Clinical and research laboratories fill microplates in batches of ten to fifty a day. A hand-held multichannel pipette is slow and tires the hand. A fully automatic liquid handler costs too much and takes a whole bench. They need a semi-automatic pipetting workstation: a benchtop instrument that fills every well of a 96-well plate at once, while an operator stays with it and handles the labware.

It must also serve 384-well plates, take its tips straight from a rack and drop them after use. It stands on an open bench at 15 to 30 °C, is splashed with reagent and is wiped with alcohol. The raised head must not fall when the power fails, and one action must stop all powered motion.

The maker builds laboratory instruments in small batches. Tooling pays only for parts needed in many thousands a year, and fitters assemble by hand.

Given interfaces:
- Plates and racks have the ANSI/SLAS footprint, 127.76 × 85.48 mm. Wells are at 9 mm or 4.5 mm pitch.
- The reservoir is 30 mm high. The tip collars in a rack stand 64 mm above its foot.
- Tips are 53 mm long, with a 5 mm mouth and a 2.5° half angle.

| Target | Value |
|---|---|
| Channels | 96 |
| Volume per stroke | 300 µL |
| Volume setting | steps of 0.1 µL or finer |
| Error between channels at 100 µL | 2 % at most |
| Force to seat a full set of tips | 1,000 N |
| Change of volume range | under 1 minute, without tools |
| Space swept in use, without plugs | 460 wide × 330 deep × 500 mm high |
| Mass | 25 kg at most |
| Supply | 230 V AC, 180 W at most |
| Yearly volume | 200 |
| Cost to make | €6,000 at most |

## Design

## What seating 96 tips does to the frame

The liquid weighs almost nothing. The load that sizes the machine is 1,000 N, pressed down on a rack and back up into the head. Frame, slides and lift drive follow from it.

The second demand is equal volume. At 100 µL, 2 % is 2 µL. On a 3.5 mm piston (9.62 mm²) that is 0.21 mm of stroke, so loose piston heads alone could use up the whole allowance.

## Two places within 460 mm

| Choice | Alternative | Why it loses |
|---|---|---|
| Two-place stage pushed by hand | Three places | Deck and travel each grow by 132 mm; the sweep goes from 414 to 678 mm |
| Labware moves | Head traverses | A third powered axis, which must also carry 1,000 N |
| One column behind the head | A post on each side | The posts stand in the stage's path |
| Plate shifts for 384 wells | Head shifts | A cross slide would lie in the path of the seating force |

The hand stage also serves the cost limit, since it needs no motor, driver or encoder. Its rails travel under the slide plate, and four carriages stand still in the base at x ±45, y ±22 mm. They surround the middle of the array, so each takes about 250 N. One ball plunger marks both stations, and at each a rubber bumper stops the stage 0.1 mm beyond it.

For 384 wells, the right nest is a tray on an acetal cross slide that moves ±2.25 mm both ways. A thumb screw locks it in the middle. Tips are loaded only in the left nest, which cannot shift.

## Keeping the deck level

Seating the tips pulls the column's front upwards, and its first screws are 70 mm behind the array's middle. Taken as a cantilever from there, a plain 280 × 10 mm base has I = 23,300 mm⁴ and slopes by FL²/2EI = 1.5 mrad. A pad 178 mm wide and 8 mm thick underneath raises I to about 107,000 mm⁴, and the same formula gives 0.33 mrad. Since the pad starts 7 mm behind the array's middle and the load enters at the carriages, I count on about 0.4 mrad. The pad runs only from stage to column, which saves about 1.25 kg against a base 18 mm thick all over.

## Lifting and pressing

The tip ends must reach the reservoir's floor, 40.5 mm above the bench, and clear a full rack at 103 mm. A travel of 107 mm takes them from 37 to 144 mm.

The lift screw is 94 mm behind the array, so seating gives 94 N m. The carriages on the two 15 mm rails are 66 mm apart: 94,000 / 66 / 2 = 712 N each, small against the several kilonewtons that this size carries.

The motor is a NEMA 23 of 1.2 N m, used at a third of its holding torque, on a 12 × 4 ball screw at 85 %:

- Direct: 2π × 0.4 × 0.85 / 0.004 = 534 N, too little.
- Through a 20:40 belt: 1,068 N, enough.

A belt can break, so the 1 N m spring-applied brake sits on the screw itself. The head, about 7.4 kg, turns the screw back with only 73 × 0.004 / 2π = 0.05 N m. Without power, a hexagon key through the hood's top winds the head up against the brake.

Full force is allowed only over the last 2 mm onto a rack. Elsewhere the driver's current is set for 150 N.

## Ninety-six equal strokes

| Piston | Stroke for 300 µL | Result |
|---|---|---|
| 2.5 mm | 61 mm | Cylinders and travel each grow by 30 mm, taking the height to about 500 mm |
| 3.5 mm | 31.2 mm | Chosen |
| 5 mm | 15.3 mm | 0.098 µL a motor step, no reserve |

The full piston travel is 43 mm: 31.2 for metering, 3.8 for blow-out and 8 for ejecting tips. One central 8 × 2 screw moves all the pistons. With a 20:40 belt, a full motor step is 0.005 mm, or 0.048 µL.

Each piston floats sideways in a keeper and finds its own seals. A silicone mat, squeezed by 0.3 mm, presses its head down and removes the lost motion. Two O-rings with a PTFE guide between them seal each piston. The piston block runs on four 6 mm rods.

Ejecting all tips at once would take about 960 N for the tips alone. A stepped ejector plate strips 16 at a time, the middle columns first. The need falls to about 190 N of seal friction, 160 N for one step and 45 N for the return springs: 395 N, with 470 N allowed. A 0.55 N m NEMA 17 at a third of its torque gives 490 N direct, which is only just enough; through the belt the same torque gives 980 N, so 470 N takes half of it, and the driver's current is set for no more.

## Changing the range by hand

Cylinders, pistons, nozzles and ejector form one cartridge that slides out forwards on two bars. The magnetic front cover comes off, and four thumb screws are slackened or undone. On the way in, a ramp on each bar lifts the cartridge against the bar's underside. The seating force pushes the same way, so it meets solid metal. The head must first be lowered by at least 14 mm from the height where its lower edge is at 181 mm, so that the guide rods pass under the hood.

## Materials and making at 200 a year

| Pieces | Material | Process | What it asks of the shape |
|---|---|---|---|
| Base, column, carriage, head, cartridge plates and blocks | aluminium 6061-T6 | milled, mostly anodised | few set-ups; edge holes in jigs |
| Pistons, 19,200 a year | stainless 316 | cold headed, ground, polished | plain shank with an upset head |
| Nozzles, 19,200 a year | stainless 303 | turned | bore split between two drills |
| Bearing caps, motor plates | stainless 304 | laser-cut | flat |
| Slide plate | stainless 304 | laser-cut, holes machined | flat |
| Hood, covers, column panel | steel DC01 | laser-cut; some rolled or bent; powder coated | 1.2 and 1.5 mm sheet |
| Index slide | acetal | milled | one set-up |

Only the pistons justify a forming tool. Moulded covers would need tools that 200 sets cannot repay.

Rails, screws, bearings, motors, brake, switches and the 24 V, 150 W supply are bought.

## Wiring away from the splashes

Supply and board stand behind the back plate. The board's lower edge is 155 mm above the bench, and the carriage seats in the base drain downwards. Four flexible cables hang in a loop behind the head; the other leads are fixed. The stop button and a switch behind the front cover are in series with the coil of the relay that feeds both drivers and the brake.

## Assembly and service

1. Fit feet, stop block and stage to the base.
2. Stand up the left side plate on its dowels.
3. Build the lift on the back plate. Tighten each bridge with the carriage run up to it, so that it finds the screw's line.
4. Add the head frame and piston drive, slide this unit into the left side's grooves and close it with the right side.
5. Build the cartridge separately and slide it in.
6. Fit supply and board from the rear, then the covers.

The deck is set under the nozzles with a gauge plate. A window in the column panel gives access for greasing the lift screw.

## Check against the brief

| Target | Verdict |
|---|---|
| 96 channels; 384 wells | Met: 9 mm pitch; four places at ±2.25 mm |
| 300 µL | The pistons displace 31.2 × 9.62 = 300 µL. The liquid drawn up falls slightly short, because the air above it expands; part of the 3.8 mm blow-out can make this up. To be tested by weighing |
| 0.1 µL steps | Met: 0.048 µL |
| 2 % between channels | To be tested by weighing |
| 1,000 N seating | The drive gives enough: 1,060 N at a third of the motor's torque, 1,600 N at half. The lift's bearing cap, which takes this force, is still to be worked out |
| Tips dropped after use | Met by calculation: 395 N needed, 470 N allowed; the friction of seals and tips is assumed and must be measured |
| Range change | No tools; the minute is to be tested. Only the 300 µL cartridge is in the model yet; one for another range must be designed |
| Swept space | Met: 414 × 291 × 440 mm |
| 25 kg | Met by calculation: about 22.5 kg |
| 230 V, 180 W | 150 W output; mains draw to be tested |
| Head held; one stop | Met: brake on the screw; stop button cuts both drives |
| Splashes and wiping | To be tested |
| 15 to 30 °C | Not shown: the warming of the head by its motor, and its effect on the volume, must be measured at both ends |
| 10 to 50 plates a day | Not shown: cycle time and seal wear need a running test |
| €6,000 | Not costed, which must be done from the parts list before release; served by the hand stage, laser-cut covers and one screw for all pistons |

One risk I don't accept: a hand fits under the descending head, where it is protected only by the drive's 150 N limit, to which the head's weight adds 73 N, and by the drive backing off when its encoder lags. Here the design misses a need. Before release it needs a two-hand control, which the model below still lacks, so that the head comes down only while both of the operator's hands are on the buttons. Two things have to be worked out. The buttons need places that one hand can't span, but the hood is only 165 mm wide and the stage sweeps over the base. Their circuit must stop the descent when either button is released, and must not start it if one is tied down.

Trade-offs, which I accept except for the bearing caps:

- With two places, the operator swaps rack and reservoir in the left nest.
- The lift can drive the tips 3.5 mm below the reservoir's floor level, so that shorter tips reach it too. Taught heights and the current limit must prevent a crash.
- The piston bearing cap depends on a setting. At the 980 N that a third of the motor's torque gives, it would reach about 235 MPa, above the yield of 304 stainless. With the driver's current set for 470 N at most, it carries about 113 MPa. That leaves out the preload of its screws, which bends it too, since it stands 0.3 mm clear of the head plate. This point I don't accept yet: thickness and tightening torque must be settled for both bearing caps before release.
- The deck's blind M3 holes leave 0.5 mm under the drill point.
- Several pieces lack lead-ins, so assembly remains handwork.

design.py (build123d, millimetres) builds the pieces and their assembly, and ends with product, the parts list, where each made piece names the folder of its shop programs. Its other words: bodies: what moves as one, the first standing still; joins: how the copies of a body hold; joints: a tree, each at 0 in the pose drawn; after: joints that move first; holds_by: the pair that keeps a setting, or hand, or load; stops: copies that meet at the end of a range; couples: gears, screws, belts and cables; followers: pushed along until they touch; springs: their two ends; cables: drawn only; order: each copy with the way it comes from, and how far; show: about six seconds of the product at work; comes_out: pulls right out; beside: lies by the product; in_place: wound, tied or threaded where it sits; yearly: how many are made in a year; spec: the ratings, loads, sizes and flows of such a product; drives: what moves each axis; tools: tool points with their payload; unit: two parts of one bought reducer or screw; tolerances: datums, sizes and fits that matter, by piece. Part 1 of 4:

FILE: design.py
"""Semi-automatic 96-channel pipetting workstation: a motor lifts the head, a second drives the pistons, the stage is pushed by hand."""
import math
from collections import Counter
from functools import cache
from types import SimpleNamespace as Sizes

from build123d import *

# x = y = 0 is the middle of the nozzle array. Names that end in _Z are heights over the bench.


def grid(xs, ys):
    return [(x, y) for x in xs for y in ys]


def row(count, pitch):
    return [(k - (count - 1) / 2) * pitch for k in range(count)]


def pair(offset):
    return [-offset, offset]


# ---- Labware, to ANSI/SLAS 1-2004 and 4-2004
PITCH, COLUMNS, ROWS = 9, 12, 8
CHANNELS = grid(row(COLUMNS, PITCH), row(ROWS, PITCH))
INDEX = PITCH / 4  # from a 96-well centre to each of its four 384-well places
PLATE_L, PLATE_W, PLATE_H = 127.76, 85.48, 14.35
WELL_D, WELL_DEPTH = 6.8, 11
RESERVOIR_L, RESERVOIR_W, RESERVOIR_H, RESERVOIR_WALL, REAGENT_H = 125, 85, 30, 1.5, 12
RACK_H, RACK_BAND, TRAY_T, COLLAR_H = 53, 13, 4, 7
RACK_AT = (-274, -22)
TIP_L, TIP_BORE, TIP_TAPER, TIP_SEAT = 53, 5, 2.5, 8  # 300 microlitre tip: length, mouth, half angle and length of its seat

# ---- Threads: pitch, tap drill, clearance hole, usual thread depth, counterbore, cap head, button head, countersunk head, key
THREAD = {
    3: Sizes(pitch=0.5, core=2.5, clear=3.4, depth=8, bore=6.5, cap=5.5, button=5.7, sunk=6.72, key=2.5),
    4: Sizes(pitch=0.7, core=3.3, clear=4.5, depth=10, bore=8, cap=7, button=7.6, sunk=8.96, key=3),
    5: Sizes(pitch=0.8, core=4.2, clear=5.5, depth=13, bore=9.5, cap=8.5, button=9.5, sunk=11.2, key=4),
    6: Sizes(pitch=1, core=5, clear=6.6, depth=15, bore=11, cap=10, button=10.5, sunk=13.44, key=5),
}
POINT = 1 / math.tan(math.radians(59))  # length of a drill's point over its radius
LEAD_IN, FIT = 0.3, 0.02  # chamfer of seats; a dowel's hole is reamed so much under (pressed) or over (slip)
DOWEL_D, DOWEL_L, DOWEL_IN = 4, 12, 7
FLAG_D, FLAG_L, FLAG_IN = 3, 16, 8  # dowel that breaks a home switch's beam
SHEET, PANEL_T, CAP_T = 1.2, 1.5, 3
EDGE_BREAK = 0.3  # abrasive brushes round the covers' cut edges before the powder coat
OVERTRAVEL = 0.5  # a hard stop stands so far beyond the last working place
SINK, SERVICE_HOLE = 0.2, 7  # a cap head lies so far under its face; a hole that passes an M3 head

# ---- Base
FOOT = Sizes(d=28, end=25, h=14, web=5, screw=4)
BASE_W, BASE_FRONT, BASE_T, BASE_R, BASE_EDGE = 280, -70, 10, 10, 2
BASE_D = 290
BASE_TOP_Z = FOOT.h + BASE_T
FOOT_INSET, BASE_THREAD = 18, 6.5
FEET = grid(pair(104), (BASE_FRONT + FOOT_INSET, BASE_FRONT + BASE_D - FOOT_INSET))
PAD_W, PAD_FRONT, PAD_REAR, PAD_T = 178, 7, 137, 8  # the base is thicker from the stage to the column, so that seating the tips doesn't tilt the deck

# ---- Stage; its rails hang under the slide plate and run in blocks that stand in the base
NEST_PITCH = 132
STAGE_X = NEST_PITCH / 2
NEST_L, NEST_W, NEST_DEPTH, NEST_RELIEF, NEST_EDGE = 128.3, 86, 3, 7, 0.5
DECK_L, DECK_W, DECK_T, DECK_R, DECK_EDGE = 282, 112, 7, 6, 1
SLIDE_L, SLIDE_W, SLIDE_T, SLIDE_R = 276, 106, 4, 4
KNOB_D, KNOB_H, KNOB_STUD, KNOBS = 16, 15, 6, pair(119)
STAGE_RAIL = Sizes(name="miniature 9", length=270, w=9, h=6.5, waist=7.4, pitch=20, holes=14, sink=3.5, height=10, gap=2, block_w=20, block_l=28.9, steel=18.9, bx=10, by=15, deep=3)
STAGE_RAIL_YS, STAGE_BLOCK_XS, BLOCK_POCKET, BLOCK_POCKET_L, BLOCK_POCKET_R = pair(22), pair(45), 3, 38, 4.5
STAGE_BLOCKS = grid(STAGE_BLOCK_XS, STAGE_RAIL_YS)
STAGE_BLOCK_SCREWS = [(x + u, y + v) for x, y in STAGE_BLOCKS for u, v in grid(row(2, STAGE_RAIL.bx), row(2, STAGE_RAIL.by))]
DRAIN_D, DRAINS = 3.5, [(x + u, y) for x, y in STAGE_BLOCKS for u in pair(16.5)]  # at both ends of each carriage's seat
STAGE_RAIL_SCREWS = grid(row(STAGE_RAIL.holes, STAGE_RAIL.pitch), STAGE_RAIL_YS)
SLIDE_Z = BASE_TOP_Z - BLOCK_POCKET + STAGE_RAIL.height
DECK_Z = SLIDE_Z + SLIDE_T
NEST_Z = DECK_Z + DECK_T - NEST_DEPTH
STOP_L, STOP_W, STOP_H, STOP_SCREWS = 30, 14, 6, grid(pair(9), [0])
STAGE_BUMPER, STAGE_PLAY = Sizes(d=12, end=12, h=6, web=2.5, screw=3), 0.1  # pushed home, the stage stands within its detent at the 96-well place
STAGE_BUMPERS = grid(pair(STAGE_X + STAGE_PLAY + STOP_L / 2 + STAGE_BUMPER.d / 2), [0])
PLUNGER_L, BALL_D, BALL_STROKE, PLUNGER_GAP, DIMPLE_D = 9, 2.5, 0.8, 0.1, 1.9
BALL_IN = DIMPLE_D / 2 - BALL_D / 2 * (math.sqrt(2) - 1)  # how far the ball drops into a 90 degree dimple
STAGE_DIMPLES = grid(pair(STAGE_X), [0])
DECK_SCREWS, DECK_HOLE, DECK_THREAD = grid(pair(100), pair(46)), 3.9, 5  # the deck is set under the nozzles with a gauge plate, then tightened
STAGE_SWITCH, STAGE_SWITCH_Y, STAGE_SWITCH_SCREW, STATION_WINDOW = (8, 22, 6), 47, (0, 51), (9, 10, 40)

# ---- 384-well index: the right nest is a tray on a cross slide. Locked, it stands at the 96-well place; freed, it is pushed into each of its four corners
INDEX_SLIDE, INDEX_SEAT, INDEX_ROOM = Sizes(length=116, w=82, r=5), 2.5, 0.5
GUIDE_D, GUIDE_L, GUIDE_THREAD, GUIDE_PLAY, GUIDE_WINDOW = 4, 3, 3.5, 0.05, 14  # shoulder screws in the slide's slots, and the holes that their heads move in
X_GUIDES, Y_GUIDES, INDEX_SLIDE_T = grid(pair(48), [0]), grid([0], pair(32)), GUIDE_L - 0.1
INDEX_TRAY = Sizes(wall=1.2, front=-48, rear=54, r=3, floor=4, nest=2.5)
INDEX_TRAY_H = INDEX_TRAY.floor + INDEX_TRAY.nest
INDEX_SLIDE_Z = DECK_Z + DECK_T - INDEX_SEAT
INDEX_TRAY_Z = INDEX_SLIDE_Z + INDEX_SLIDE_T
PLATE_Z = INDEX_TRAY_Z + INDEX_TRAY.floor
INDEX_PLUNGER, INDEX_DIMPLES = (0, -9), [(0, 0), *grid(pair(INDEX), pair(INDEX))]
LOCK, LOCK_AT = Sizes(head=10, thread=6, dog=2.5, hole=2.55, turns=4), (0, 49)  # thumb screw whose dog point enters the deck

# ---- Column
SIDE_X, SIDE_T, SIDE_EDGE, COLUMN_FRONT = 73, 8, 1, 59.5
COLUMN_REAR, SIDE_TOP_Z = 193.5, 356
NOSE_Y, NOSE_Z, NOSE_R, GUSSET_ANGLE, GUSSET_R = -66, 283, 10, 14, 15
SIDE_SEAT = 0.8  # back plate and low bridge lie in grooves of both sides, which set the rails square to the base
SEAT_X = SIDE_X + SIDE_SEAT
SIDE_SCREW_YS, SIDE_DOWEL_YS, DOWEL_SLOT = (70, 104, 182), (87, 160), 8  # only the left side is dowelled, into a hole and a slot
SIDE_SCREWS, SIDE_DOWELS = grid(pair(SIDE_X + SIDE_T / 2), SIDE_SCREW_YS), grid([-SIDE_X - SIDE_T / 2], SIDE_DOWEL_YS)
M4_SINK, M5_SINK = 4 + SINK, 5 + SINK
PANEL_Y, PANEL_HALF, SLOT_Z, PANEL_GAP, PANEL_NOTCH = 60, 60.5, 94, 0.3, 7
PANEL_WINDOW, PANEL_WINDOW_Z = (92, 42), 307  # under the hood: reaches the lift's home switch and greases its screw
LIFT_Y, LIFT_UP, LIFT_DOWN = 94, 24, 83
BRIDGE_FRONT = PANEL_Y + PANEL_T - LIFT_Y  # the bridges and the carriage are drawn about the lift screw
LOW_BRIDGE_Z, LOW_BRIDGE_T, LOW_BRIDGE_REAR, TOP_BRIDGE_Z, TOP_BRIDGE_T, TOP_BRIDGE_REAR = 72, 16, 34, 332, 20, 96
TOP_Z = TOP_BRIDGE_Z + TOP_BRIDGE_T
LOW_PANEL_SCREWS, TOP_PANEL_SCREWS = grid(pair(54.5), [84]), grid(pair(20), [TOP_Z - TOP_BRIDGE_T / 2])
BACK_Y, BACK_T, BACK_Z = 115, 10, LOW_BRIDGE_Z + LOW_BRIDGE_T
BACK_H, BACK_REAR = TOP_BRIDGE_Z - BACK_Z, BACK_Y + BACK_T
BACK_MID_Z = BACK_Z + BACK_H / 2
BACK_SIDE_ZS, BACK_END_XS, BRIDGE_GRIP = row(3, 90), pair(50), 10
BACK_END_SCREWS = grid(BACK_END_XS, [BACK_Y + BACK_T / 2 - LIFT_Y])
LOW_BRIDGE_YS, TOP_BRIDGE_YS = (-20, 12), (-20, 78)
FRAME_SCREWS = (grid([LIFT_Y + y for y in LOW_BRIDGE_YS], [LOW_BRIDGE_Z + LOW_BRIDGE_T / 2]) + grid([BACK_Y + BACK_T / 2], [BACK_MID_Z + z for z in BACK_SIDE_ZS])
                + grid([LIFT_Y + y for y in TOP_BRIDGE_YS], [TOP_BRIDGE_Z + TOP_BRIDGE_T / 2]))
CABLE_SLOT, CABLE_SLOTS = (36, 12), grid(pair(57), [52])

# ---- Lift
LIFT_RAIL = Sizes(name="miniature 15", length=240, w=15, h=10, waist=12.6, pitch=40, holes=6, sink=4.5, height=16, gap=4, block_w=32, block_l=42.1, steel=26.7, bx=20, by=25, deep=4)
LIFT_RAIL_XS, RAIL_SEAT, SEAT_PLAY, LIFT_BLOCK_PITCH = pair(34), 1, 0.05, 66
LIFT_RAIL_SCREWS = grid(LIFT_RAIL_XS, row(LIFT_RAIL.holes, LIFT_RAIL.pitch))
CARRIAGE_T, CARRIAGE_H, BOSS_W, BOSS_REAR, BLOCK_GRIP = 24, 110, 34, 18, 6.5
CARRIAGE_BACK = BACK_Y + RAIL_SEAT - LIFT_RAIL.height - LIFT_Y
LIFT_BLOCKS = grid(LIFT_RAIL_XS, [CARRIAGE_H / 2 + z for z in row(2, LIFT_BLOCK_PITCH)])
LIFT_BLOCK_SCREWS = [(x + u, z + v) for x, z in LIFT_BLOCKS for u, v in grid(row(2, LIFT_RAIL.by), row(2, LIFT_RAIL.bx))]
CARRIAGE_MID = CARRIAGE_BACK - CARRIAGE_T / 2
CARRIAGE_SCREW_ZS, CARRIAGE_DOWEL_ZS = (44, 66, 88), (29, 102)
LIFT_SCREW = Sizes(d=12, lead=4, journal=10, fine=1, end=8, nut_d=24, nut_l=40, flange_d=40, flange_t=10, flats=30, circle=32, angle=45, screw=4, way=14)
LIFT_BEARING, TAIL_BEARING, PISTON_BEARING = (10, 26, 8), (8, 22, 7), (6, 17, 6)  # 7000, 608 and 706: bore, outside, width
BEARING_LIP, NIP = 2, 0.3  # a pair stands so proud of its seat, and the cap bears on the outer rings
LIFT_CAP, LIFT_CAP_SCREWS = (38, 38), grid(pair(14), pair(14))
LIFT_BUMPER, BUMPER_SEAT = Sizes(d=15, end=13, h=15, web=4, screw=4), (17, 6)  # the lower two are sunk into their bridge
LIFT_BUMPERS, LIFT_HOME = grid(pair(53), [CARRIAGE_MID]), (-32, CARRIAGE_MID)
BRAKE = Sizes(d=56, length=31.5, circle=48, flange=2.5, disc=5, disc_d=38, armature=3, hub=14, hub_l=10)
BRAKE_SCREWS = [(BRAKE.circle / 2 * math.cos(math.radians(a)), BRAKE.circle / 2 * math.sin(math.radians(a))) for a in (30, 150, 270)]
KEY_W, KEY_L, KEY_IN, TAIL_L = 2, 8, 1.2, 30  # DIN 6885 key
KEY_Z = LOW_BRIDGE_Z - BRAKE.flange - BRAKE.hub_l / 2
RELEASE_KEY, RELEASE_DEPTH, RELEASE_HOLE = 3, 5, 6  # without power, a hexagon key through the hood's top winds the head up against the brake
LIFT_MOTOR = Sizes(side=56.4, length=56, square=47.14, pilot=38.1, boss=1.6, shaft=8, shaft_l=21, corner=4, flange=5)  # NEMA 23
LIFT_ENCODER, PISTON_ENCODER, ENCODER_WALL = Sizes(d=38, h=18), Sizes(d=30, h=10), 2
LIFT_PINION = Sizes(teeth=20, pitch=3, cord=0.38, depth=1.28, face=10.3, flange=1.2, hub=15, hub_l=7.5, bore=8, screw=4)  # HTD 3M
LIFT_PULLEY = Sizes(**{**vars(LIFT_PINION), "teeth": 40, "hub": 20, "face": 12.7, "flange": 0})  # without flanges, so that the belt slides on
LIFT_CENTRES, LIFT_BELT_W, LIFT_BELT_Z = 66.8, 9, 368  # for a belt of 225
LIFT_PLATE, LIFT_PLATE_SCREWS, MOTOR_NOTCH, TENSION = (88, 58, 4), grid(pair(38), pair(18)), 62, 4
SHAFT_FLAT = 0.5

# ---- Head frame
HEAD_Z, HEAD_FRONT, HEAD_REAR, SKIRT_H, SKIRT_RETURN = 181, -60, 57, 56, 16
CHEEK_X, CHEEK_T, CHEEK_R, CHEEK_INNER_R = 61.5, 6, 4, 8
FINGER_GAP = 25  # ISO 13854: left between a cheek's tail and the end of its slot in the column panel
TAIL_Z = SLOT_Z + FINGER_GAP + LIFT_DOWN - HEAD_Z
HEAD_HALF = CHEEK_X + CHEEK_T + SHEET
HEAD_INSIDE = HEAD_FRONT + SHEET
HEAD_PLATE_Z, HEAD_PLATE_T, HEAD_PLATE_YS, HEAD_PLATE_EDGE = 366, 16, pair(36), 1
HEAD_TOP_Z = HEAD_PLATE_Z + HEAD_PLATE_T
HEAD_H, TOP_LIP, TOP_LIP_HALF, RELIEF = HEAD_TOP_Z - HEAD_Z, 6, 65, 1.5  # the lip is shorter than the gap to the hood
COVER_SCREWS = grid([12], (30, 74, 170))  # the third stays under the hood
BAR_Z, BAR_W, BAR_H, BAR_L, BAR_SEAT, BAR_SCREW_YS = 211, 8, 12, 94, 1, row(3, 28)  # the bars that the cartridge slides on
BAR_X, BAR_RUN_OUT, BAR_LEAD, BAR_PLAY = CHEEK_X + BAR_SEAT - BAR_W / 2, 6, 1, 0.15
BAR_RISE, BAR_RAMP, BAR_R, BAR_SLACK = 4, 30, 5.5, 0.3  # the latch screws push the cartridge up a ramp on each bar, tight against the bar's underside
BAR_FRONT = -47.5  # just behind the cartridge's face, so that the latch plate never lands on the bars
BAR_SEAT_H, BAR_SEAT_Z = BAR_H + BAR_RISE + SEAT_PLAY, BAR_Z + BAR_RISE / 2 - HEAD_Z
CHEEK_SCREWS = grid([LIFT_Y + CARRIAGE_MID], CARRIAGE_SCREW_ZS) + grid(HEAD_PLATE_YS, [HEAD_H - HEAD_PLATE_T / 2])
CHEEK_WINDOW = (64, 56, 0, 125)
MAGNET_D, MAGNET_T, TOP_MAGNET_XS, LATCH_MAGNET_XS = 8, 3, pair(40), pair(12)
COVER_SWITCH = Sizes(length=27.8, h=15.9, t=10.3, hole=3.1, hx=22.2, hy=10.3, at=6.3, pin=3.2, free=10.75, pressed=8.9, tab=4.8, tab_t=0.5, tab_l=8, common=-9, ways=(4.5, -1.5))  # V3
COVER_SWITCH_AT, COVER_LEAD, LEAD_HOLE = (-20, HEAD_INSIDE + COVER_SWITCH.pressed), (-29, 30), 9  # the front cover holds it shut
COVER_SWITCH_SCREWS = [(COVER_SWITCH_AT[0] + side * COVER_SWITCH.hx / 2, COVER_SWITCH_AT[1] + side * COVER_SWITCH.hy / 2) for side in pair(1)]

# ---- Cartridge: all that changes with the volume range
CARTRIDGE_L, CARTRIDGE_W, CARTRIDGE_R = 122, 96, 4
NOZZLE_PLATE_Z, NOZZLE_PLATE_T, BLOCK_H, SEAL_PLATE_T, KEEPER_T, PISTON_BLOCK_H = 183, 6, 53, 3, 4, 21
BLOCK_Z = NOZZLE_PLATE_Z + NOZZLE_PLATE_T
BLOCK_TOP_Z = BLOCK_Z + BLOCK_H
MARGIN_Y = 39
PLATE_SCREWS = grid(pair(2 * PITCH), (-MARGIN_Y, 0, MARGIN_Y)) + grid(pair(4 * PITCH), pair(2 * PITCH)) + grid(pair(56), [0])  # six of them stand between channels
GUIDE_RODS, PUSH_RODS = grid(pair(50), pair(MARGIN_Y)), grid(pair(4.5 * PITCH), pair(41))
NOZZLE_DOWELS = [GUIDE_RODS[0], GUIDE_RODS[-1]]
ROD_D, ROD_L, ROD_IN, ROD_FIT, BUSH_D, BUSH_L, WAY_PLAY = 6, 100, 20, 0.03, 12, 19, 0.5
PATTERN_ZONE = 0.02  # position tolerance of the rods' holes and of their bushes' seats; each pattern is cut in one set-up
PISTON_D, PISTON_L, PISTON_HEAD_D, PISTON_HEAD_T, FLOAT = 3.5, 61, 5, 1.5, 0.4
MAT_T, MAT_SQUEEZE = 1.5, 0.3  # a silicone mat presses each head onto the keeper harder than its seals can drag it
SPACER_D, SPACER_BORE, SPACER_L = 5, 3.2, 2  # longer than the mat is thick, so that it has room to bulge between the heads
PISTON_END, PISTON_LEAD = 0.5, 0.9  # its end enters the seals at 30 degrees
CYLINDER_D, CYLINDER_LOW_D, GLAND_D = 3.95, 4.3, 3.9  # the cylinder's upper and lower half, and the seal plate's hole; its guide keeps the piston off all three
CORD, SEAL_BORE, SEAL_ROOM = 1, 5.26, 1.1  # two greased O-rings 3.5 x 1 a channel, squeezed 12 %
LINER_D, LINER_BORE, LINER_L = 5.25, 3.53, 5  # the PTFE guide between them
SEAL_DEPTH = LINER_L + 2 * SEAL_ROOM
WORK_STROKE, BLOW_OUT, EJECT, DRAWN_UP = 31.2, 3.8, 8, 40.5  # 31.2 displaces 300 microlitres, and 276 are drawn up
PISTON_STROKE = WORK_STROKE + BLOW_OUT + EJECT
KEEPER_LOW_Z = BLOCK_TOP_Z + SEAL_PLATE_T + 1
KEEPER_Z = KEEPER_LOW_Z + DRAWN_UP
KEEPER_TOP_Z = KEEPER_Z + KEEPER_T
PISTON_BLOCK_Z = KEEPER_TOP_Z + SPACER_L
MAT_Z = PISTON_BLOCK_Z - MAT_T
PISTON_Z = MAT_Z + MAT_SQUEEZE
PISTON_SEAT = PISTON_HEAD_T - (PISTON_Z - KEEPER_TOP_Z)
SPIGOT_D, SPIGOT_H, NOZZLE_FLANGE_D, NOZZLE_SEAT_D, NOZZLE_SEAT = 4.8, 0.8, 7.2, 7.3, 2  # root seal 4.8 x 1
NOZZLE_D, NOZZLE_PLAY, NOZZLE_L, NOZZLE_BORE, NOZZLE_THROAT, NOZZLE_STEP = 5, 0.03, 23.5, 3, 1.6, 12
TIP_Z, TIP_GRIP, NOZZLE_WAIST = 173, 0.01, 4.1
NOZZLE_BANDS = ((1.4, 2.1), (6.3, 7))  # where the nozzle touches the tip, from the tip's mouth; so narrow that 10 N a tip seats it fully
EJECTOR_L, EJECTOR_W, EJECTOR_T, EJECTOR_STEP, EJECTOR_STEPS = 110, 92, 4.5, 0.5, COLUMNS // 2
PUSH_D, PUSH_PLAY, PUSH_HEAD_D, PUSH_HEAD_L, PUSH_THREAD, SPRING_BORE, SPRING_L = 5, 0.08, 9, 16, 7, 8, 31
PUSH_L = KEEPER_LOW_Z + EJECT - NOZZLE_PLATE_Z
SPRING_D, SPRING_WIRE, SPRING_COILS, SPRING_FREE = 7.4, 0.7, 10, 39
SPRING_Z = NOZZLE_PLATE_Z + PUSH_L - PUSH_HEAD_L - SPRING_L
LATCH_L, LATCH_H, LATCH_EAR, LATCH_GRIP, LATCH_XS, LATCH_HOLE = 132, 22, 4, 76, pair(3 * PITCH), 4.8
LATCH_T = -CARTRIDGE_W / 2 - HEAD_INSIDE
THUMB_D, THUMB_H = 16, 5
CHANNEL_W, CHANNEL_FLOOR, POCKET_R = 80, 13, 6  # the ram's foot lies in this channel of the piston block
GROOVE_W, GROOVE_DEPTH, GROOVE_FRONT = 15, 10, -34  # room for the ends of the ball screw and the ram's guide

# ---- Piston drive
PISTON_SCREW = Sizes(d=8, lead=2, journal=6, fine=0.75, end=5, nut_d=14, nut_l=16, flange_d=27, flange_t=4, flats=18, circle=21, angle=30, screw=3, way=9.5)
PISTON_THREAD_L = 71
RAM_W, RAM_FRONT, RAM_REAR, RAM_H, RAM_R = 24, -35, 33, 57, 2
RAM_STEPS = ((-16, 8), (16, 15))  # where the nut's seat and the flag's step begin, and their depths
RAM_FOOT_W, RAM_FOOT_T, RAM_LEAD, RAM_SLOT, RAM_SLOT_END, RAM_SCREWS = 72, 7, 1.5, 5.5, 4, grid(pair(3 * PITCH), [0])  # each screw draws the middle of 48 pistons
RAM_GUIDE, RAM_GUIDE_AT = Sizes(d=8, length=60, pilot=5, screw=6, thread=11, head=13, head_h=5.5, key=4, way=14), (0, -25)  # ISO 7379; its head is the ram's lower stop
RAM_BUSH_D, RAM_BUSH_L, RAM_BOSS = 10, 8, 10
RAM_Z = PISTON_BLOCK_Z + CHANNEL_FLOOR
RAM_SEAT, RAM_FLAG = (RAM_H - depth for y, depth in RAM_STEPS)
PISTON_HOME = (0, 27)
PISTON_CAP, PISTON_CAP_SCREWS = (23, 34), grid(pair(6.5), pair(12))
PISTON_MOTOR = Sizes(side=42.3, length=48, square=31, pilot=22, boss=2, shaft=5, shaft_l=24, corner=4.5, flange=0)  # NEMA 17
PISTON_PINION = Sizes(teeth=20, pitch=2, cord=0.25, depth=0.75, face=7, flange=1, hub=16, hub_l=7, bore=5, screw=3)  # GT2
PISTON_PULLEY = Sizes(**{**vars(PISTON_PINION), "teeth": 40, "face": 9, "flange": 0})  # without flanges, so that the belt slides on
PISTON_CENTRES, PISTON_BELT_W, PISTON_PULLEY_Z = 36.4, 6, 389  # for a belt of 134
PISTON_PLATE, PISTON_PLATE_SCREWS = (44, 64, CAP_T), grid(pair(13), pair(27.5))
MOTOR_WINDOW, MOTOR_WINDOW_AT = (45, 44), (PISTON_CENTRES - 0.8, 0)  # the motor slides in by 2 to slacken its belt
SWITCH = Sizes(length=26, w=7, foot=3, h=13, slot=5, fork=13, screws=19, plug=12)  # slotted optical home switch

# ---- Hood and rear cover
HOOD_FRONT, HOOD_LOW_Z, HOOD_TOP_Z, HOOD_R, HOOD_GAP = -68, 309, 440, 55, 0.4
HOOD_REAR, HOOD_REAR_R = COLUMN_REAR + SHEET, 20
HOOD_X = SIDE_X + SIDE_T + HOOD_GAP
HOOD_SIDE_SCREWS, HOOD_REAR_Z, HOOD_HOLE, HOOD_SEAM = grid((82, 170), [45]), 325, 4, 1
REAR_SCREW_ZS = (40, 165, 290)
STOP_BUTTON = Sizes(d=16, hole=16.2, thread=9.5, collar=20, collar_h=5, stem=13, head=30, head_h=14, rise=27, travel=4, panel=2, nut_h=4, coupling=6, deep=28, block=(8.8, 17.8), tab=(2.8, 0.5, 6), tabs=13.3)
STOP_BUTTON_AT = (135, 400)  # high on the hood's right side
VENT, VENTS = (36, 4), grid(row(3, 44), [z + u for z in (120, 272) for u in row(5, 9)])

# ---- Electrics
SUPPLY, SUPPLY_Z, SUPPLY_SCREWS = Sizes(length=159, w=97, h=30, step=17, ways=7, pitch=9.5, deep=2), 180, grid(pair(38.5), pair(58.5))  # a screw may enter it by 2 at most
SUPPLY_PLATE, HEAD_ROOM = (122, 160, 2.5), 2.5  # the supply comes out to the rear on its plate, which keeps its screws 0.5 short
SUPPLY_Y = BACK_REAR + SUPPLY_PLATE[2]
TERMINAL_YS = [y + 3 + (SUPPLY.ways * SUPPLY.pitch - SUPPLY.w) / 2 for y in row(SUPPLY.ways, SUPPLY.pitch)]  # L, N, earth, 2 x 0 V, 2 x 24 V
INLET, INLET_AT = Sizes(w=31, h=51.5, t=3, cut_w=27.5, cut_h=47.5, behind=24, tab=8, socket=-13.5, fuse=0.3, switch=14, tilt=9), (31, 56)  # IEC 60320 C14
# Earth: four screws inside the right side, above any spill, for inlet, supply, rear cover and hood; a stud each in rear cover and hood; toothed washers bond the column panel.
# These seats are masked bare, and so are the faces where sides, bridges, back plate and base are screwed together.
EARTH_SCREWS, EARTH_STUD, HOOD_STUD, TAG_T, WASHER_T, PANEL_WASHER_T = grid((166, 140, 179, 153), [60]), (0, 40), (60, 400), 0.8, 0.5, 0.4
USB, USB_AT = Sizes(w=36, h=14, deep=16, screws=26, cut_w=13, cut_h=12), (-38, 56)  # USB type B
BOARD_L, BOARD_W, BOARD_T, BOARD_R, BOARD_Z, STANDOFF_L, BOARD_HOLE = 124, 100, 1.6, 3, 205, 40, 3.2
BOARD_SCREWS = grid(pair(55), (-43, 27))
BOARD_Y = SUPPLY_Y + STANDOFF_L
TOP_PLUGS = {"stop": -52, "lift motor": -36, "encoder": -20, "lift home": -6, "cover": 5, "piston home": 16, "piston encoder": 30, "piston motor": 47}  # along the board's edge, seen from the rear
LOW_PLUGS = {"24 V": 2, "brake": -14, "stage": 20, "usb": 38}
POWER_PLUGS, PLUG_IN = ("24 V", "lift motor", "piston motor"), (4, 10)  # how far signal and power leads reach into their plugs
SAFETY_PLUGS = ("stop", "cover")  # a locking series of their own, so that they fit no encoder's or brake's socket
MOTOR_CABLE, SIGNAL_CABLE, MAINS_WIRE, CORE = 5, 3, 2.4, 1.3
PLUG_Y, TERMINAL_Y = BOARD_Y + BOARD_T + 3, SUPPLY_Y + SUPPLY.h - 13 + MAINS_WIRE / 2  # where the leads leave board and supply
CLAMP = Sizes(length=31, h=10, w=8, mid=5, grip=4)  # cable clamp
CLAMP_WAYS = {"cover": (7, SIGNAL_CABLE), "piston home": (11.5, SIGNAL_CABLE), "piston encoder": (16, SIGNAL_CABLE), "piston motor": (22, MOTOR_CABLE)}  # measured from its screw
FIXED_CLAMP_X, MOVING_CLAMP_X, MOTOR_LEAD_Y, MOTOR_PLUG, LOOP_Z = -30, -10, 38, 16, 300

UP, DOWN, LEFT, RIGHT, FRONT, REAR = (0, 0, 1), (0, 0, -1), (-1, 0, 0), (1, 0, 0), (0, -1, 0), (0, 1, 0)
STAND, HANG = (Align.CENTER, Align.CENTER, Align.MIN), (Align.CENTER, Align.CENTER, Align.MAX)
CUT = Mode.SUBTRACT


# ================================================================ Places and hole shapes
def facing(normal, point, across=None):
    """A place whose z axis is the outward normal of a face."""
    return Location(Plane(origin=point, z_dir=normal, x_dir=across or (REAR if normal[0] else RIGHT)))


def on(normal, level, points, shift=(0, 0)):
    """Places on the face at level along its normal's axis; points are in the other two axes."""
    axis = [abs(n) for n in normal].index(1)
    spots = [[u + shift[0], v + shift[1]] for u, v in points]
    return [facing(normal, (*spot[:axis], level, *spot[axis:])) for spot in spots]


def sides(half, points, shift=(0, 0)):
    return on(LEFT, -half, points, shift) + on(RIGHT, half, points, shift)


def outline(corners):
    """A sketch through corners (u, v) or (u, v, radius)."""
    with BuildSketch() as sketch:
        Polygon(*[corner[:2] for corner in corners], align=None)
        for u, v, radius in (corner for corner in corners if len(corner) == 3):
            fillet(sketch.vertices().sort_by_distance((u, v, 0))[0], radius)
    return Sketch([face if face.normal_at().Z > 0 else -face for face in sketch.faces()])


@cache
def turned(*profile):
    """A solid of revolution about z through (radius, z)."""
    with BuildPart() as body:
        with BuildSketch(Plane.XZ):
            Polygon(*profile, align=None)
        revolve(axis=Axis.Z)
    return body.part


def hole(*steps, lead_in=0, point=False):
    """A hole from z = 0 downward, as (diameter, depth) from its mouth."""
    first, profile, above = steps[0][0] / 2, [], lead_in
    for d, depth in steps:
        profile += [(d / 2, -above), (d / 2, -depth)]
        above = depth
    mouth = [(first + lead_in, 0)] if lead_in else []
    return turned((0, 0), *mouth, *profile, (0, -above - point * POINT * steps[-1][0] / 2))


def tapped(d, depth=None, run_out=3):
    depth = depth or THREAD[d].depth
    return hole((d, depth), (THREAD[d].core, depth + run_out * THREAD[d].pitch), point=True)


def counterbored(d, through, sink):
    return hole((THREAD[d].bore, sink), (THREAD[d].clear, through))


def countersunk(d, through):
    return hole((THREAD[d].clear, through), lead_in=(THREAD[d].sunk - THREAD[d].clear) / 2)


def reamed(d, depth):
    return hole((d, depth), (round(d - 0.2, 1), depth + 1), lead_in=LEAD_IN, point=True)


def bearing_seat(bearing, count, through, spare):
    return hole((bearing[1], count * bearing[2] + spare), (bearing[1] - 2 * BEARING_LIP, through), lead_in=LEAD_IN)


def nut_seat(screw, through):
    """The bore that pilots a ball nut."""
    return hole((screw.nut_d, screw.nut_l - screw.flange_t + 1), (screw.way, through), lead_in=LEAD_IN)


def nut_screws(screw):
    """The four screws in a ball nut's flange; its flats face along x."""
    turn = math.radians(screw.angle)
    return grid(pair(screw.circle / 2 * math.sin(turn)), pair(screw.circle / 2 * math.cos(turn)))


def motor_screws(motor):
    return grid(row(2, motor.square), row(2, motor.square))


def rim(part, end):
    """The edges round the first (0) or last (-1) face along z."""
    return part.faces().sort_by(Axis.Z)[end].outer_wire().edges()


LIFT_SWITCH_SCREWS = [(LIFT_HOME[0], LIFT_HOME[1] + y) for y in row(2, SWITCH.screws)]
PISTON_SWITCH_SCREWS = [(PISTON_HOME[0] + x, PISTON_HOME[1]) for x in row(2, SWITCH.screws)]


# ================================================================ Base and stage
def make_base():
    thick = BASE_T + PAD_T
    with BuildPart() as base:
        with BuildSketch():
            with Locations((0, BASE_FRONT + BASE_D / 2)):
                RectangleRounded(BASE_W, BASE_D, BASE_R)
        extrude(amount=-BASE_T)
        fillet(rim(base, -1), BASE_EDGE)
        with Locations((0, PAD_FRONT, -BASE_T)):
            Box(PAD_W, PAD_REAR - PAD_FRONT, PAD_T, align=(Align.CENTER, Align.MIN, Align.MAX))
        with BuildSketch():
            with Locations(*STAGE_BLOCKS):
                RectangleRounded(BLOCK_POCKET_L, STAGE_RAIL.block_w + WAY_PLAY, BLOCK_POCKET_R)
        extrude(amount=-BLOCK_POCKET, mode=CUT)
        with Locations(*DRAINS):
            Hole(DRAIN_D / 2)
        with Locations(*on(DOWN, -thick, STAGE_BLOCK_SCREWS)):
            add(counterbored(3, thick, thick - BLOCK_POCKET - STAGE_RAIL.sink), mode=CUT)
        with Locations(*on(DOWN, -thick, SIDE_SCREWS)):
            add(counterbored(4, thick, PAD_T + M4_SINK), mode=CUT)
        with Locations(*on(DOWN, -BASE_T, FEET)):
            add(tapped(4, BASE_THREAD, 2), mode=CUT)
        with Locations(SIDE_DOWELS[0]):
            add(reamed(DOWEL_D + FIT, DOWEL_IN), mode=CUT)
        with BuildSketch():
            with Locations(SIDE_DOWELS[1]):
                SlotOverall(DOWEL_SLOT, DOWEL_D + FIT, 90)
        extrude(amount=-DOWEL_IN, mode=CUT)
        with Locations(*STOP_SCREWS):
            Hole(3 / 2)
        with Locations(STAGE_SWITCH_SCREW):
            add(tapped(3), mode=CUT)
        Hole(THREAD[4].clear / 2)  # the stage's plunger is set from below
        with Locations(*[(x, LIFT_Y + y) for x, y in BRAKE_SCREWS]):  # the brake's screws come out from below, and the column's floor drains
            Hole(SERVICE_HOLE / 2)
    return base.part


def make_stop_block():
    with BuildPart() as block:
        with BuildSketch():
            RectangleRounded(STOP_L, STOP_W, 2)
        extrude(amount=STOP_H)
        Hole(4 / 2)
        with Locations(*on(UP, STOP_H, STOP_SCREWS)):
            add(countersunk(3, STOP_H), mode=CUT)
    return block.part


def dimple():
    return turned((0, 0), (DIMPLE_D / 2, 0), (0, -DIMPLE_D / 2))


def make_slide_plate():
    with BuildPart() as plate:
        with BuildSketch():
            RectangleRounded(SLIDE_L, SLIDE_W, SLIDE_R)
            with Locations(*grid(pair(STAGE_X), STATION_WINDOW[2:])):
                RectangleRounded(*STATION_WINDOW[:2], 2, mode=CUT)
        extrude(amount=SLIDE_T)
        with Locations(*STAGE_RAIL_SCREWS, *STAGE_BUMPERS):
            Hole(3 / 2)
        with Locations(*DECK_SCREWS):
            Hole(DECK_HOLE / 2)
        with Locations((STAGE_X + INDEX_PLUNGER[0], INDEX_PLUNGER[1])):
            Hole(THREAD[4].clear / 2)
        with Locations(*on(DOWN, 0, STAGE_DIMPLES)):
            add(dimple(), mode=CUT)
    return plate.part


def nest_outline():
    """For the ANSI/SLAS footprint."""
    with BuildSketch() as nest:
        Rectangle(NEST_L, NEST_W)
        with GridLocations(NEST_L - NEST_RELIEF, 0, 2, 1):
            SlotCenterToCenter(NEST_W, NEST_RELIEF, 90)
    return nest.sketch


def pocket_rims(part):
    return [edge for wire in part.faces().sort_by(Axis.Z)[-1].inner_wires() for edge in wire.edges()]


INDEX_POCKET = (INDEX_SLIDE.length + 2 * (INDEX + INDEX_ROOM), INDEX_SLIDE.w + 2 * INDEX_ROOM, INDEX_SLIDE.r + INDEX_ROOM)


def make_deck():
    right = (STAGE_X, 0)
    with BuildPart() as deck:
        with BuildSketch():
            RectangleRounded(DECK_L, DECK_W, DECK_R)
        extrude(amount=DECK_T)
        chamfer(rim(deck, -1), DECK_EDGE)
        with BuildSketch(Plane.XY.offset(DECK_T)):
            with Locations((-STAGE_X, 0)):
                add(nest_outline())
        extrude(amount=-NEST_DEPTH, mode=CUT)
        with BuildSketch(Plane.XY.offset(DECK_T)):
            with Locations(right):
                RectangleRounded(*INDEX_POCKET)
        extrude(amount=-INDEX_SEAT, mode=CUT)
        chamfer(pocket_rims(deck), NEST_EDGE)
        with Locations(*on(UP, DECK_T, X_GUIDES, right)):
            Hole(3 / 2)
        with Locations(*on(UP, DECK_T, Y_GUIDES, right)):
            Hole(GUIDE_WINDOW / 2)
        with Locations(*on(UP, DECK_T, [INDEX_PLUNGER], right)):
            Hole(4 / 2)
        with Locations(*on(UP, DECK_T, [LOCK_AT], right)):
            add(hole((LOCK.hole, DECK_T), lead_in=LEAD_IN), mode=CUT)
        with Locations(*on(DOWN, 0, DECK_SCREWS)):
            add(tapped(3, DECK_THREAD, 1.5), mode=CUT)
        with Locations(*on(FRONT, -DECK_W / 2, grid(KNOBS, [DECK_T / 2]))):
            add(tapped(4, KNOB_STUD + 1.5, 2), mode=CUT)
    return deck.part


GUIDE_SLOT, PLUNGER_SLOT = (GUIDE_D + 2 * INDEX, GUIDE_D + GUIDE_PLAY), (THREAD[4].clear + 2 * (INDEX + INDEX_ROOM), THREAD[4].clear)


def make_index_slide():
    with BuildPart() as slide:
        with BuildSketch():
            RectangleRounded(INDEX_SLIDE.length, INDEX_SLIDE.w, INDEX_SLIDE.r)
            with Locations(*X_GUIDES):
                SlotOverall(*GUIDE_SLOT, mode=CUT)
            with Locations(*Y_GUIDES):
                SlotOverall(*GUIDE_SLOT, 90, mode=CUT)
            with Locations(INDEX_PLUNGER):
                SlotOverall(*PLUNGER_SLOT, mode=CUT)
        extrude(amount=INDEX_SLIDE_T)
    return slide.part


def make_index_tray():
    with BuildPart() as tray:
        with BuildSketch():
            with Locations((0, INDEX_TRAY.front)):
                RectangleRounded(NEST_L + 2 * INDEX_TRAY.wall, INDEX_TRAY.rear - INDEX_TRAY.front, INDEX_TRAY.r, align=(Align.CENTER, Align.MIN))
        extrude(amount=INDEX_TRAY_H)
        with BuildSketch(Plane.XY.offset(INDEX_TRAY_H)):
            add(nest_outline())
        extrude(amount=-INDEX_TRAY.nest, mode=CUT)
        chamfer(pocket_rims(tray), NEST_EDGE)
        with Locations(*X_GUIDES):
            Hole(GUIDE_WINDOW / 2)
        with Locations(*Y_GUIDES):
            Hole(3 / 2)
        with Locations(LOCK_AT):
            Hole(4 / 2)
        with Locations(*on(DOWN, 0, INDEX_DIMPLES, INDEX_PLUNGER)):
            add(dimple(), mode=CUT)
    return tray.part


# ================================================================ Column
def gusset(nose):
    """The front edge of a side, from under the hood down to the base; z counts from the base's top."""
    drop = (COLUMN_FRONT - nose) * math.tan(math.radians(GUSSET_ANGLE))
    return [(nose, NOSE_Z - BASE_TOP_Z, NOSE_R), (COLUMN_FRONT, NOSE_Z - drop - BASE_TOP_Z, GUSSET_R)]


def column_side():
    top, down = SIDE_TOP_Z - BASE_TOP_Z, (0, -BASE_TOP_Z)
    with BuildPart() as side:
        with BuildSketch(Plane.YZ):
            add(outline([(COLUMN_FRONT, 0, 2), (COLUMN_REAR, 0, 2), (COLUMN_REAR, top, 2), (NOSE_Y, top, NOSE_R), *gusset(NOSE_Y)]))
        extrude(amount=SIDE_T)
        chamfer([edge for face in side.faces().filter_by(Axis.X) for edge in face.edges()], SIDE_EDGE)
        with Locations((0, BACK_Y + BACK_T / 2, 0)):
            Box(2 * SIDE_SEAT, BACK_T + SEAT_PLAY, top, align=STAND, mode=CUT)
        with Locations((0, COLUMN_FRONT, LOW_BRIDGE_Z + LOW_BRIDGE_T / 2 - BASE_TOP_Z)):
            Box(2 * SIDE_SEAT, COLUMN_REAR - COLUMN_FRONT, LOW_BRIDGE_T + SEAT_PLAY, align=(Align.CENTER, Align.MIN, Align.CENTER), mode=CUT)
        with Locations(*on(RIGHT, SIDE_T, FRAME_SCREWS, down)):
            add(counterbored(5, SIDE_T, M5_SINK), mode=CUT)
        with Locations(*on(RIGHT, SIDE_T, HOOD_SIDE_SCREWS, down)):
            Hole(3 / 2)
        with Locations(*on(DOWN, 0, grid([SIDE_T / 2], SIDE_SCREW_YS))):
            add(tapped(4, 12), mode=CUT)
        with Locations(*on(REAR, COLUMN_REAR, grid([SIDE_T / 2], (*REAR_SCREW_ZS, HOOD_REAR_Z)), down)):
            add(tapped(3), mode=CUT)
    return side.part


def make_right_side():
    with BuildPart() as side:
        add(column_side())
        with Locations(*on(LEFT, 0, EARTH_SCREWS, (0, -BASE_TOP_Z))):
            Hole(4 / 2)
    return side.part


def make_left_side():
    with BuildPart() as side:
        add(column_side())
        mirror(about=Plane.YZ, mode=Mode.REPLACE)
        with Locations(*on(DOWN, 0, SIDE_DOWELS, (SIDE_X, 0))):
            add(reamed(DOWEL_D - FIT, DOWEL_IN), mode=CUT)
    return side.part


def make_back_plate():
    with BuildPart() as plate:
        Box(2 * SEAT_X, BACK_T, BACK_H, align=(Align.CENTER, Align.MIN, Align.CENTER))
        with Locations(*grid(LIFT_RAIL_XS, [0])):
            Box(LIFT_RAIL.w + SEAT_PLAY, 2 * RAIL_SEAT, BACK_H, mode=CUT)
        with Locations(*on(FRONT, 0, LIFT_RAIL_SCREWS), *on(FRONT, 0, BOARD_SCREWS, (0, BOARD_Z - BACK_MID_Z))):
            Hole(3 / 2)
        with Locations(*on(REAR, BACK_T, SUPPLY_SCREWS, (0, SUPPLY_Z - BACK_MID_Z))):  # room for the heads of the supply's screws
            add(hole((SERVICE_HOLE, HEAD_ROOM)), mode=CUT)
        ends = grid(BACK_END_XS, [BACK_T / 2])
        with Locations(*sides(SEAT_X, grid([BACK_T / 2], BACK_SIDE_ZS)), *on(UP, BACK_H / 2, ends), *on(DOWN, -BACK_H / 2, ends)):
            add(tapped(5), mode=CUT)
    return plate.part


def make_supply_plate():
    with BuildPart() as plate:
        with BuildSketch(Plane.XZ):
            RectangleRounded(*SUPPLY_PLATE[:2], 3)
            with Locations(*SUPPLY_SCREWS, *[(x, z + BOARD_Z - SUPPLY_Z) for x, z in BOARD_SCREWS]):
                Circle(THREAD[3].clear / 2, mode=CUT)
        extrude(amount=-SUPPLY_PLATE[2])
    return plate.part


def make_low_bridge():
    with BuildPart() as bridge:
        with Locations((0, BRIDGE_FRONT)):
            Box(2 * SEAT_X, LOW_BRIDGE_REAR - BRIDGE_FRONT, LOW_BRIDGE_T, align=(Align.CENTER, Align.MIN, Align.MIN))
        with Locations((0, 0, LOW_BRIDGE_T)):
            add(bearing_seat(TAIL_BEARING, 1, LOW_BRIDGE_T, WAY_PLAY), mode=CUT)  # the outer ring floats
        with Locations(*on(DOWN, 0, BACK_END_SCREWS)):
            add(counterbored(5, LOW_BRIDGE_T, LOW_BRIDGE_T - BRIDGE_GRIP), mode=CUT)
        with Locations(*on(DOWN, 0, BRAKE_SCREWS)):
            add(tapped(3, 10), mode=CUT)
        with Locations(*on(UP, LOW_BRIDGE_T, LIFT_BUMPERS)):
            add(hole(BUMPER_SEAT, (4, LOW_BRIDGE_T)), mode=CUT)
        with Locations(*on(FRONT, BRIDGE_FRONT, LOW_PANEL_SCREWS, (0, -LOW_BRIDGE_Z))):
            add(tapped(3, 6), mode=CUT)
        with Locations(*sides(SEAT_X, grid(LOW_BRIDGE_YS, [LOW_BRIDGE_T / 2]))):
            add(tapped(5, 12), mode=CUT)
    return bridge.part


def make_top_bridge():
    notch, inner = MOTOR_NOTCH / 2, LIFT_CENTRES - MOTOR_NOTCH / 2
    with BuildPart() as bridge:
        with BuildSketch():
            add(outline([(-SIDE_X, BRIDGE_FRONT), (SIDE_X, BRIDGE_FRONT), (SIDE_X, TOP_BRIDGE_REAR), (notch, TOP_BRIDGE_REAR), (notch, inner, POCKET_R), (-notch, inner, POCKET_R),
                         (-notch, TOP_BRIDGE_REAR), (-SIDE_X, TOP_BRIDGE_REAR)]))
            with Locations(*CABLE_SLOTS):
                SlotOverall(*CABLE_SLOT, 90, mode=CUT)
            with Locations(LIFT_HOME):
                Circle(SWITCH.plug / 2, mode=CUT)
        extrude(amount=TOP_BRIDGE_T)
        with Locations((0, 0, TOP_BRIDGE_T)):
            add(bearing_seat(LIFT_BEARING, 2, TOP_BRIDGE_T, -NIP), mode=CUT)
        with Locations(*on(UP, TOP_BRIDGE_T, BACK_END_SCREWS)):
            add(counterbored(5, TOP_BRIDGE_T, TOP_BRIDGE_T - BRIDGE_GRIP), mode=CUT)
        with Locations(*on(UP, TOP_BRIDGE_T, LIFT_CAP_SCREWS), *on(DOWN, 0, LIFT_SWITCH_SCREWS),
                       *on(FRONT, BRIDGE_FRONT, [*TOP_PANEL_SCREWS, (FIXED_CLAMP_X, TOP_PANEL_SCREWS[0][1])], (0, -TOP_BRIDGE_Z))):
            add(tapped(3), mode=CUT)
        with Locations(*on(UP, TOP_BRIDGE_T, LIFT_PLATE_SCREWS, (0, LIFT_CENTRES)), *on(DOWN, 0, LIFT_BUMPERS)):
            add(tapped(4), mode=CUT)
        with Locations(*sides(SIDE_X, grid(TOP_BRIDGE_YS, [TOP_BRIDGE_T / 2]))):
            add(tapped(5), mode=CUT)
    return bridge.part


def make_carriage():
    with BuildPart() as carriage:
        with BuildSketch():
            with Locations((0, CARRIAGE_MID)):
                Rectangle(2 * CHEEK_X, CARRIAGE_T)
            Rectangle(BOSS_W, 2 * BOSS_REAR)
        extrude(amount=CARRIAGE_H)
        with Locations((0, 0, CARRIAGE_H)):
            add(nut_seat(LIFT_SCREW, CARRIAGE_H), mode=CUT)
        with Locations(*on(UP, CARRIAGE_H, nut_screws(LIFT_SCREW))):
            add(tapped(4, 12), mode=CUT)
        with Locations((*LIFT_HOME, CARRIAGE_H)):
            add(reamed(FLAG_D - FIT, FLAG_IN), mode=CUT)
        with Locations(*on(FRONT, CARRIAGE_BACK - CARRIAGE_T, LIFT_BLOCK_SCREWS)):
            add(counterbored(3, CARRIAGE_T, CARRIAGE_T - BLOCK_GRIP), mode=CUT)
        with Locations(*sides(CHEEK_X, grid([CARRIAGE_MID], CARRIAGE_SCREW_ZS))):
            add(tapped(5), mode=CUT)
        with Locations(*sides(CHEEK_X, grid([CARRIAGE_MID], CARRIAGE_DOWEL_ZS))):
            add(reamed(DOWEL_D - FIT, DOWEL_IN), mode=CUT)
    return carriage.part


def bearing_cap(size, screws, bearing):
    with BuildPart() as cap:
        with BuildSketch():
            RectangleRounded(*size, 4)
            Circle(bearing[1] / 2 - BEARING_LIP, mode=CUT)
            with Locations(*screws):
                Circle(THREAD[3].clear / 2, mode=CUT)
        extrude(amount=CAP_T)
    return cap.part


def make_lift_cap():
    return bearing_cap(LIFT_CAP, LIFT_CAP_SCREWS, LIFT_BEARING)


def make_piston_cap():
    return bearing_cap(PISTON_CAP, PISTON_CAP_SCREWS, PISTON_BEARING)


def motor_plate(size, motor, motor_hole, screws, d, turn):
    """It slides in its slots to tighten the belt."""
    with BuildPart() as plate:
        with BuildSketch():
            RectangleRounded(*size[:2], 3)
            Circle(motor.pilot / 2 + 0.1, mode=CUT)
            with Locations(*motor_screws(motor)):
                Circle(motor_hole / 2, mode=CUT)
            with Locations(*screws):
                SlotCenterToCenter(TENSION, THREAD[d].clear, turn, mode=CUT)
        extrude(amount=size[2])
    return plate.part


def make_lift_motor_plate():
    return motor_plate(LIFT_PLATE, LIFT_MOTOR, 4, LIFT_PLATE_SCREWS, 4, 90)


def make_piston_motor_plate():
    return motor_plate(PISTON_PLATE, PISTON_MOTOR, THREAD[3].clear, PISTON_PLATE_SCREWS, 3, 0)

# ================================================================ Head frame
def make_right_cheek():
    front, tail = -CARTRIDGE_W / 2, LIFT_Y + CARRIAGE_BACK
    with BuildPart() as cheek:
        with BuildSketch(Plane.YZ):
            add(outline([(front, 0), (HEAD_REAR, 0, 1), (HEAD_REAR, TAIL_Z, CHEEK_INNER_R), (tail, TAIL_Z, CHEEK_R), (tail, CARRIAGE_H, CHEEK_R), (HEAD_REAR, CARRIAGE_H, CHEEK_INNER_R),
                         (HEAD_REAR, HEAD_H, CHEEK_R), (front, HEAD_H)]))
            with Locations(CHEEK_WINDOW[2:]):
                RectangleRounded(*CHEEK_WINDOW[:2], CHEEK_INNER_R, mode=CUT)
        extrude(amount=CHEEK_T)
        with BuildSketch(Plane.YZ):
            with Locations((front, BAR_SEAT_Z)):
                RectangleRounded(2 * (BAR_L + BAR_RUN_OUT), BAR_SEAT_H, BAR_R)
        extrude(amount=BAR_SEAT, mode=CUT)
        with Locations(*on(RIGHT, CHEEK_T, CHEEK_SCREWS)):
            add(countersunk(5, CHEEK_T), mode=CUT)
        with Locations(*on(RIGHT, CHEEK_T, grid(BAR_SCREW_YS, [BAR_Z - HEAD_Z]))):
            add(countersunk(4, CHEEK_T), mode=CUT)
        with Locations(*on(LEFT, 0, grid([LIFT_Y + CARRIAGE_MID], CARRIAGE_DOWEL_ZS))):
            add(hole((DOWEL_D + FIT, CHEEK_T), lead_in=LEAD_IN), mode=CUT)
        with Locations(*on(RIGHT, CHEEK_T, COVER_SCREWS)):
            Hole(3 / 2)
    return cheek.part


def make_left_cheek():
    with BuildPart() as cheek:
        add(make_right_cheek())
        mirror(about=Plane.YZ, mode=Mode.REPLACE)
    return cheek.part


def bar_profile(front, rear, slack):
    """A bar, or with slack its groove, from the side; z counts from the bar's screws, and the ramp's middle lies at y = 0."""
    run, top = 1 / math.tan(math.radians(BAR_RAMP)), BAR_H / 2 + slack
    foot, crest = ((slack + rise) * run for rise in row(2, BAR_RISE))
    return outline([(front, -BAR_H / 2), (rear, -BAR_H / 2), (rear, top + BAR_RISE), (crest, top + BAR_RISE, BAR_R), (foot, top, BAR_R), (front, top)])


def make_head_bar():
    with BuildPart() as bar:
        with BuildSketch(Plane.YZ):
            add(bar_profile(BAR_FRONT, BAR_FRONT + BAR_L, 0))
        extrude(amount=BAR_W / 2, both=True)
        chamfer(bar.faces().sort_by(Axis.Y)[0].edges(), BAR_LEAD)
        with Locations(*on(RIGHT, BAR_W / 2, grid(BAR_SCREW_YS, [0]))):
            Hole(4 / 2)
        with Locations(facing(FRONT, (0, BAR_FRONT, 0))):
            add(tapped(4), mode=CUT)
    return bar.part


def magnet_pocket():
    return hole((MAGNET_D + 0.1, MAGNET_T))


def make_head_plate():
    mid = HEAD_PLATE_T / 2
    with BuildPart() as plate:
        with BuildSketch():
            with Locations((0, HEAD_INSIDE)):
                Rectangle(2 * CHEEK_X, CARTRIDGE_W / 2 - HEAD_INSIDE, align=(Align.CENTER, Align.MIN))
            with Locations(MOTOR_WINDOW_AT):
                RectangleRounded(*MOTOR_WINDOW, POCKET_R, mode=CUT)
            with Locations((PISTON_CENTRES, MOTOR_LEAD_Y)):
                Circle(MOTOR_PLUG / 2, mode=CUT)
            with Locations(PISTON_HOME):
                Circle(SWITCH.plug / 2, mode=CUT)
            with Locations(COVER_LEAD):
                Circle(LEAD_HOLE / 2, mode=CUT)
        extrude(amount=HEAD_PLATE_T)
        chamfer(rim(plate, -1), HEAD_PLATE_EDGE)
        with Locations((0, 0, HEAD_PLATE_T)):
            add(bearing_seat(PISTON_BEARING, 2, HEAD_PLATE_T, -NIP), mode=CUT)
        with Locations(facing(DOWN, (*RAM_GUIDE_AT, 0))):
            add(hole((RAM_GUIDE.d, RAM_GUIDE.pilot), (RAM_GUIDE.screw, HEAD_PLATE_T), lead_in=LEAD_IN), mode=CUT)
        with Locations(*on(UP, HEAD_PLATE_T, PISTON_CAP_SCREWS), *on(UP, HEAD_PLATE_T, PISTON_PLATE_SCREWS, (PISTON_CENTRES, 0)), *on(DOWN, 0, PISTON_SWITCH_SCREWS + COVER_SWITCH_SCREWS),
                       facing(REAR, (MOVING_CLAMP_X, CARTRIDGE_W / 2, mid))):
            add(tapped(3), mode=CUT)
        with Locations(*sides(CHEEK_X, grid(HEAD_PLATE_YS, [mid]))):
            add(tapped(5), mode=CUT)
        with Locations(*on(FRONT, HEAD_INSIDE, grid(TOP_MAGNET_XS, [mid]))):
            add(magnet_pocket(), mode=CUT)
    return plate.part


def make_ram():
    with BuildPart() as ram:
        with BuildSketch():
            with Locations((0, RAM_FRONT)):
                RectangleRounded(RAM_FOOT_W, RAM_REAR - RAM_FRONT, RAM_R, align=(Align.CENTER, Align.MIN))
            with Locations(*[(x, RAM_FRONT) for x, y in RAM_SCREWS]):  # the cartridge's thumb screws slide in from the front, with play to both sides
                SlotOverall(2 * (RAM_SLOT_END - RAM_FRONT), RAM_SLOT, 90, mode=CUT)
        extrude(amount=RAM_FOOT_T)
        with Locations((0, RAM_FRONT)):
            Box(RAM_W, RAM_REAR - RAM_FRONT, RAM_H, align=(Align.CENTER, Align.MIN, Align.MIN))
        for y, depth in RAM_STEPS:
            with Locations((0, y, RAM_H)):
                Box(RAM_W, RAM_REAR - y, depth, align=(Align.CENTER, Align.MIN, Align.MAX), mode=CUT)
        with BuildSketch(Plane.YZ):  # leads the piston block in under the foot
            add(outline([(RAM_FRONT, 0), (RAM_FRONT + RAM_LEAD, 0), (RAM_FRONT, RAM_LEAD)]))
        extrude(amount=RAM_FOOT_W / 2, both=True, mode=CUT)
        with Locations((0, 0, RAM_SEAT)):
            add(nut_seat(PISTON_SCREW, RAM_SEAT), mode=CUT)
        with Locations(*on(UP, RAM_SEAT, nut_screws(PISTON_SCREW))):
            add(tapped(3), mode=CUT)
        with Locations((*RAM_GUIDE_AT, RAM_H)):
            add(hole((RAM_BUSH_D, RAM_BOSS), (RAM_GUIDE.way, RAM_H), lead_in=LEAD_IN), mode=CUT)
        with Locations((*PISTON_HOME, RAM_FLAG)):
            add(reamed(FLAG_D - FIT, FLAG_IN), mode=CUT)
    return ram.part


# ================================================================ Cartridge
def cartridge_plate(thickness):
    with BuildPart() as plate:
        with BuildSketch():
            RectangleRounded(CARTRIDGE_L, CARTRIDGE_W, CARTRIDGE_R)
        extrude(amount=thickness)
    return plate.part


GROOVE_X = BAR_X - BAR_W / 2 - BAR_PLAY


def make_cylinder_block():
    top, bar = BLOCK_H, BAR_Z - BLOCK_Z
    with BuildPart() as block:
        add(cartridge_plate(BLOCK_H))
        with BuildSketch(Plane.YZ.offset(-CARTRIDGE_L / 2), Plane.YZ.offset(GROOVE_X)):
            with Locations((0, bar)):
                add(bar_profile(*row(2, CARTRIDGE_W), BAR_SLACK))
        extrude(amount=CARTRIDGE_L / 2 - GROOVE_X, mode=CUT)
        with Locations(*on(UP, top, CHANNELS)):
            add(hole((SEAL_BORE, SEAL_DEPTH), (CYLINDER_D, BLOCK_H), lead_in=LEAD_IN), mode=CUT)
        with Locations(*on(DOWN, 0, CHANNELS)):
            add(hole((CYLINDER_LOW_D, BLOCK_H / 2), point=True), mode=CUT)
        with Locations(*on(UP, top, PLATE_SCREWS), *on(DOWN, 0, PLATE_SCREWS)):
            add(tapped(3, 9), mode=CUT)
        with Locations(*on(UP, top, GUIDE_RODS)):
            add(reamed(ROD_D - ROD_FIT, ROD_IN), mode=CUT)
        with Locations(*on(UP, top, PUSH_RODS)):  # the step stops the push rod, the floor carries its spring
            add(hole((PUSH_HEAD_D, BLOCK_TOP_Z - SPRING_Z - SPRING_L + EJECT + OVERTRAVEL), (SPRING_BORE, BLOCK_TOP_Z - SPRING_Z), (PUSH_D, BLOCK_H), lead_in=LEAD_IN), mode=CUT)
        with Locations(*on(DOWN, 0, NOZZLE_DOWELS)):
            add(reamed(DOWEL_D - FIT, DOWEL_IN), mode=CUT)
        with Locations(*on(FRONT, -CARTRIDGE_W / 2, grid(LATCH_XS, [bar]))):
            add(tapped(4), mode=CUT)
    return block.part
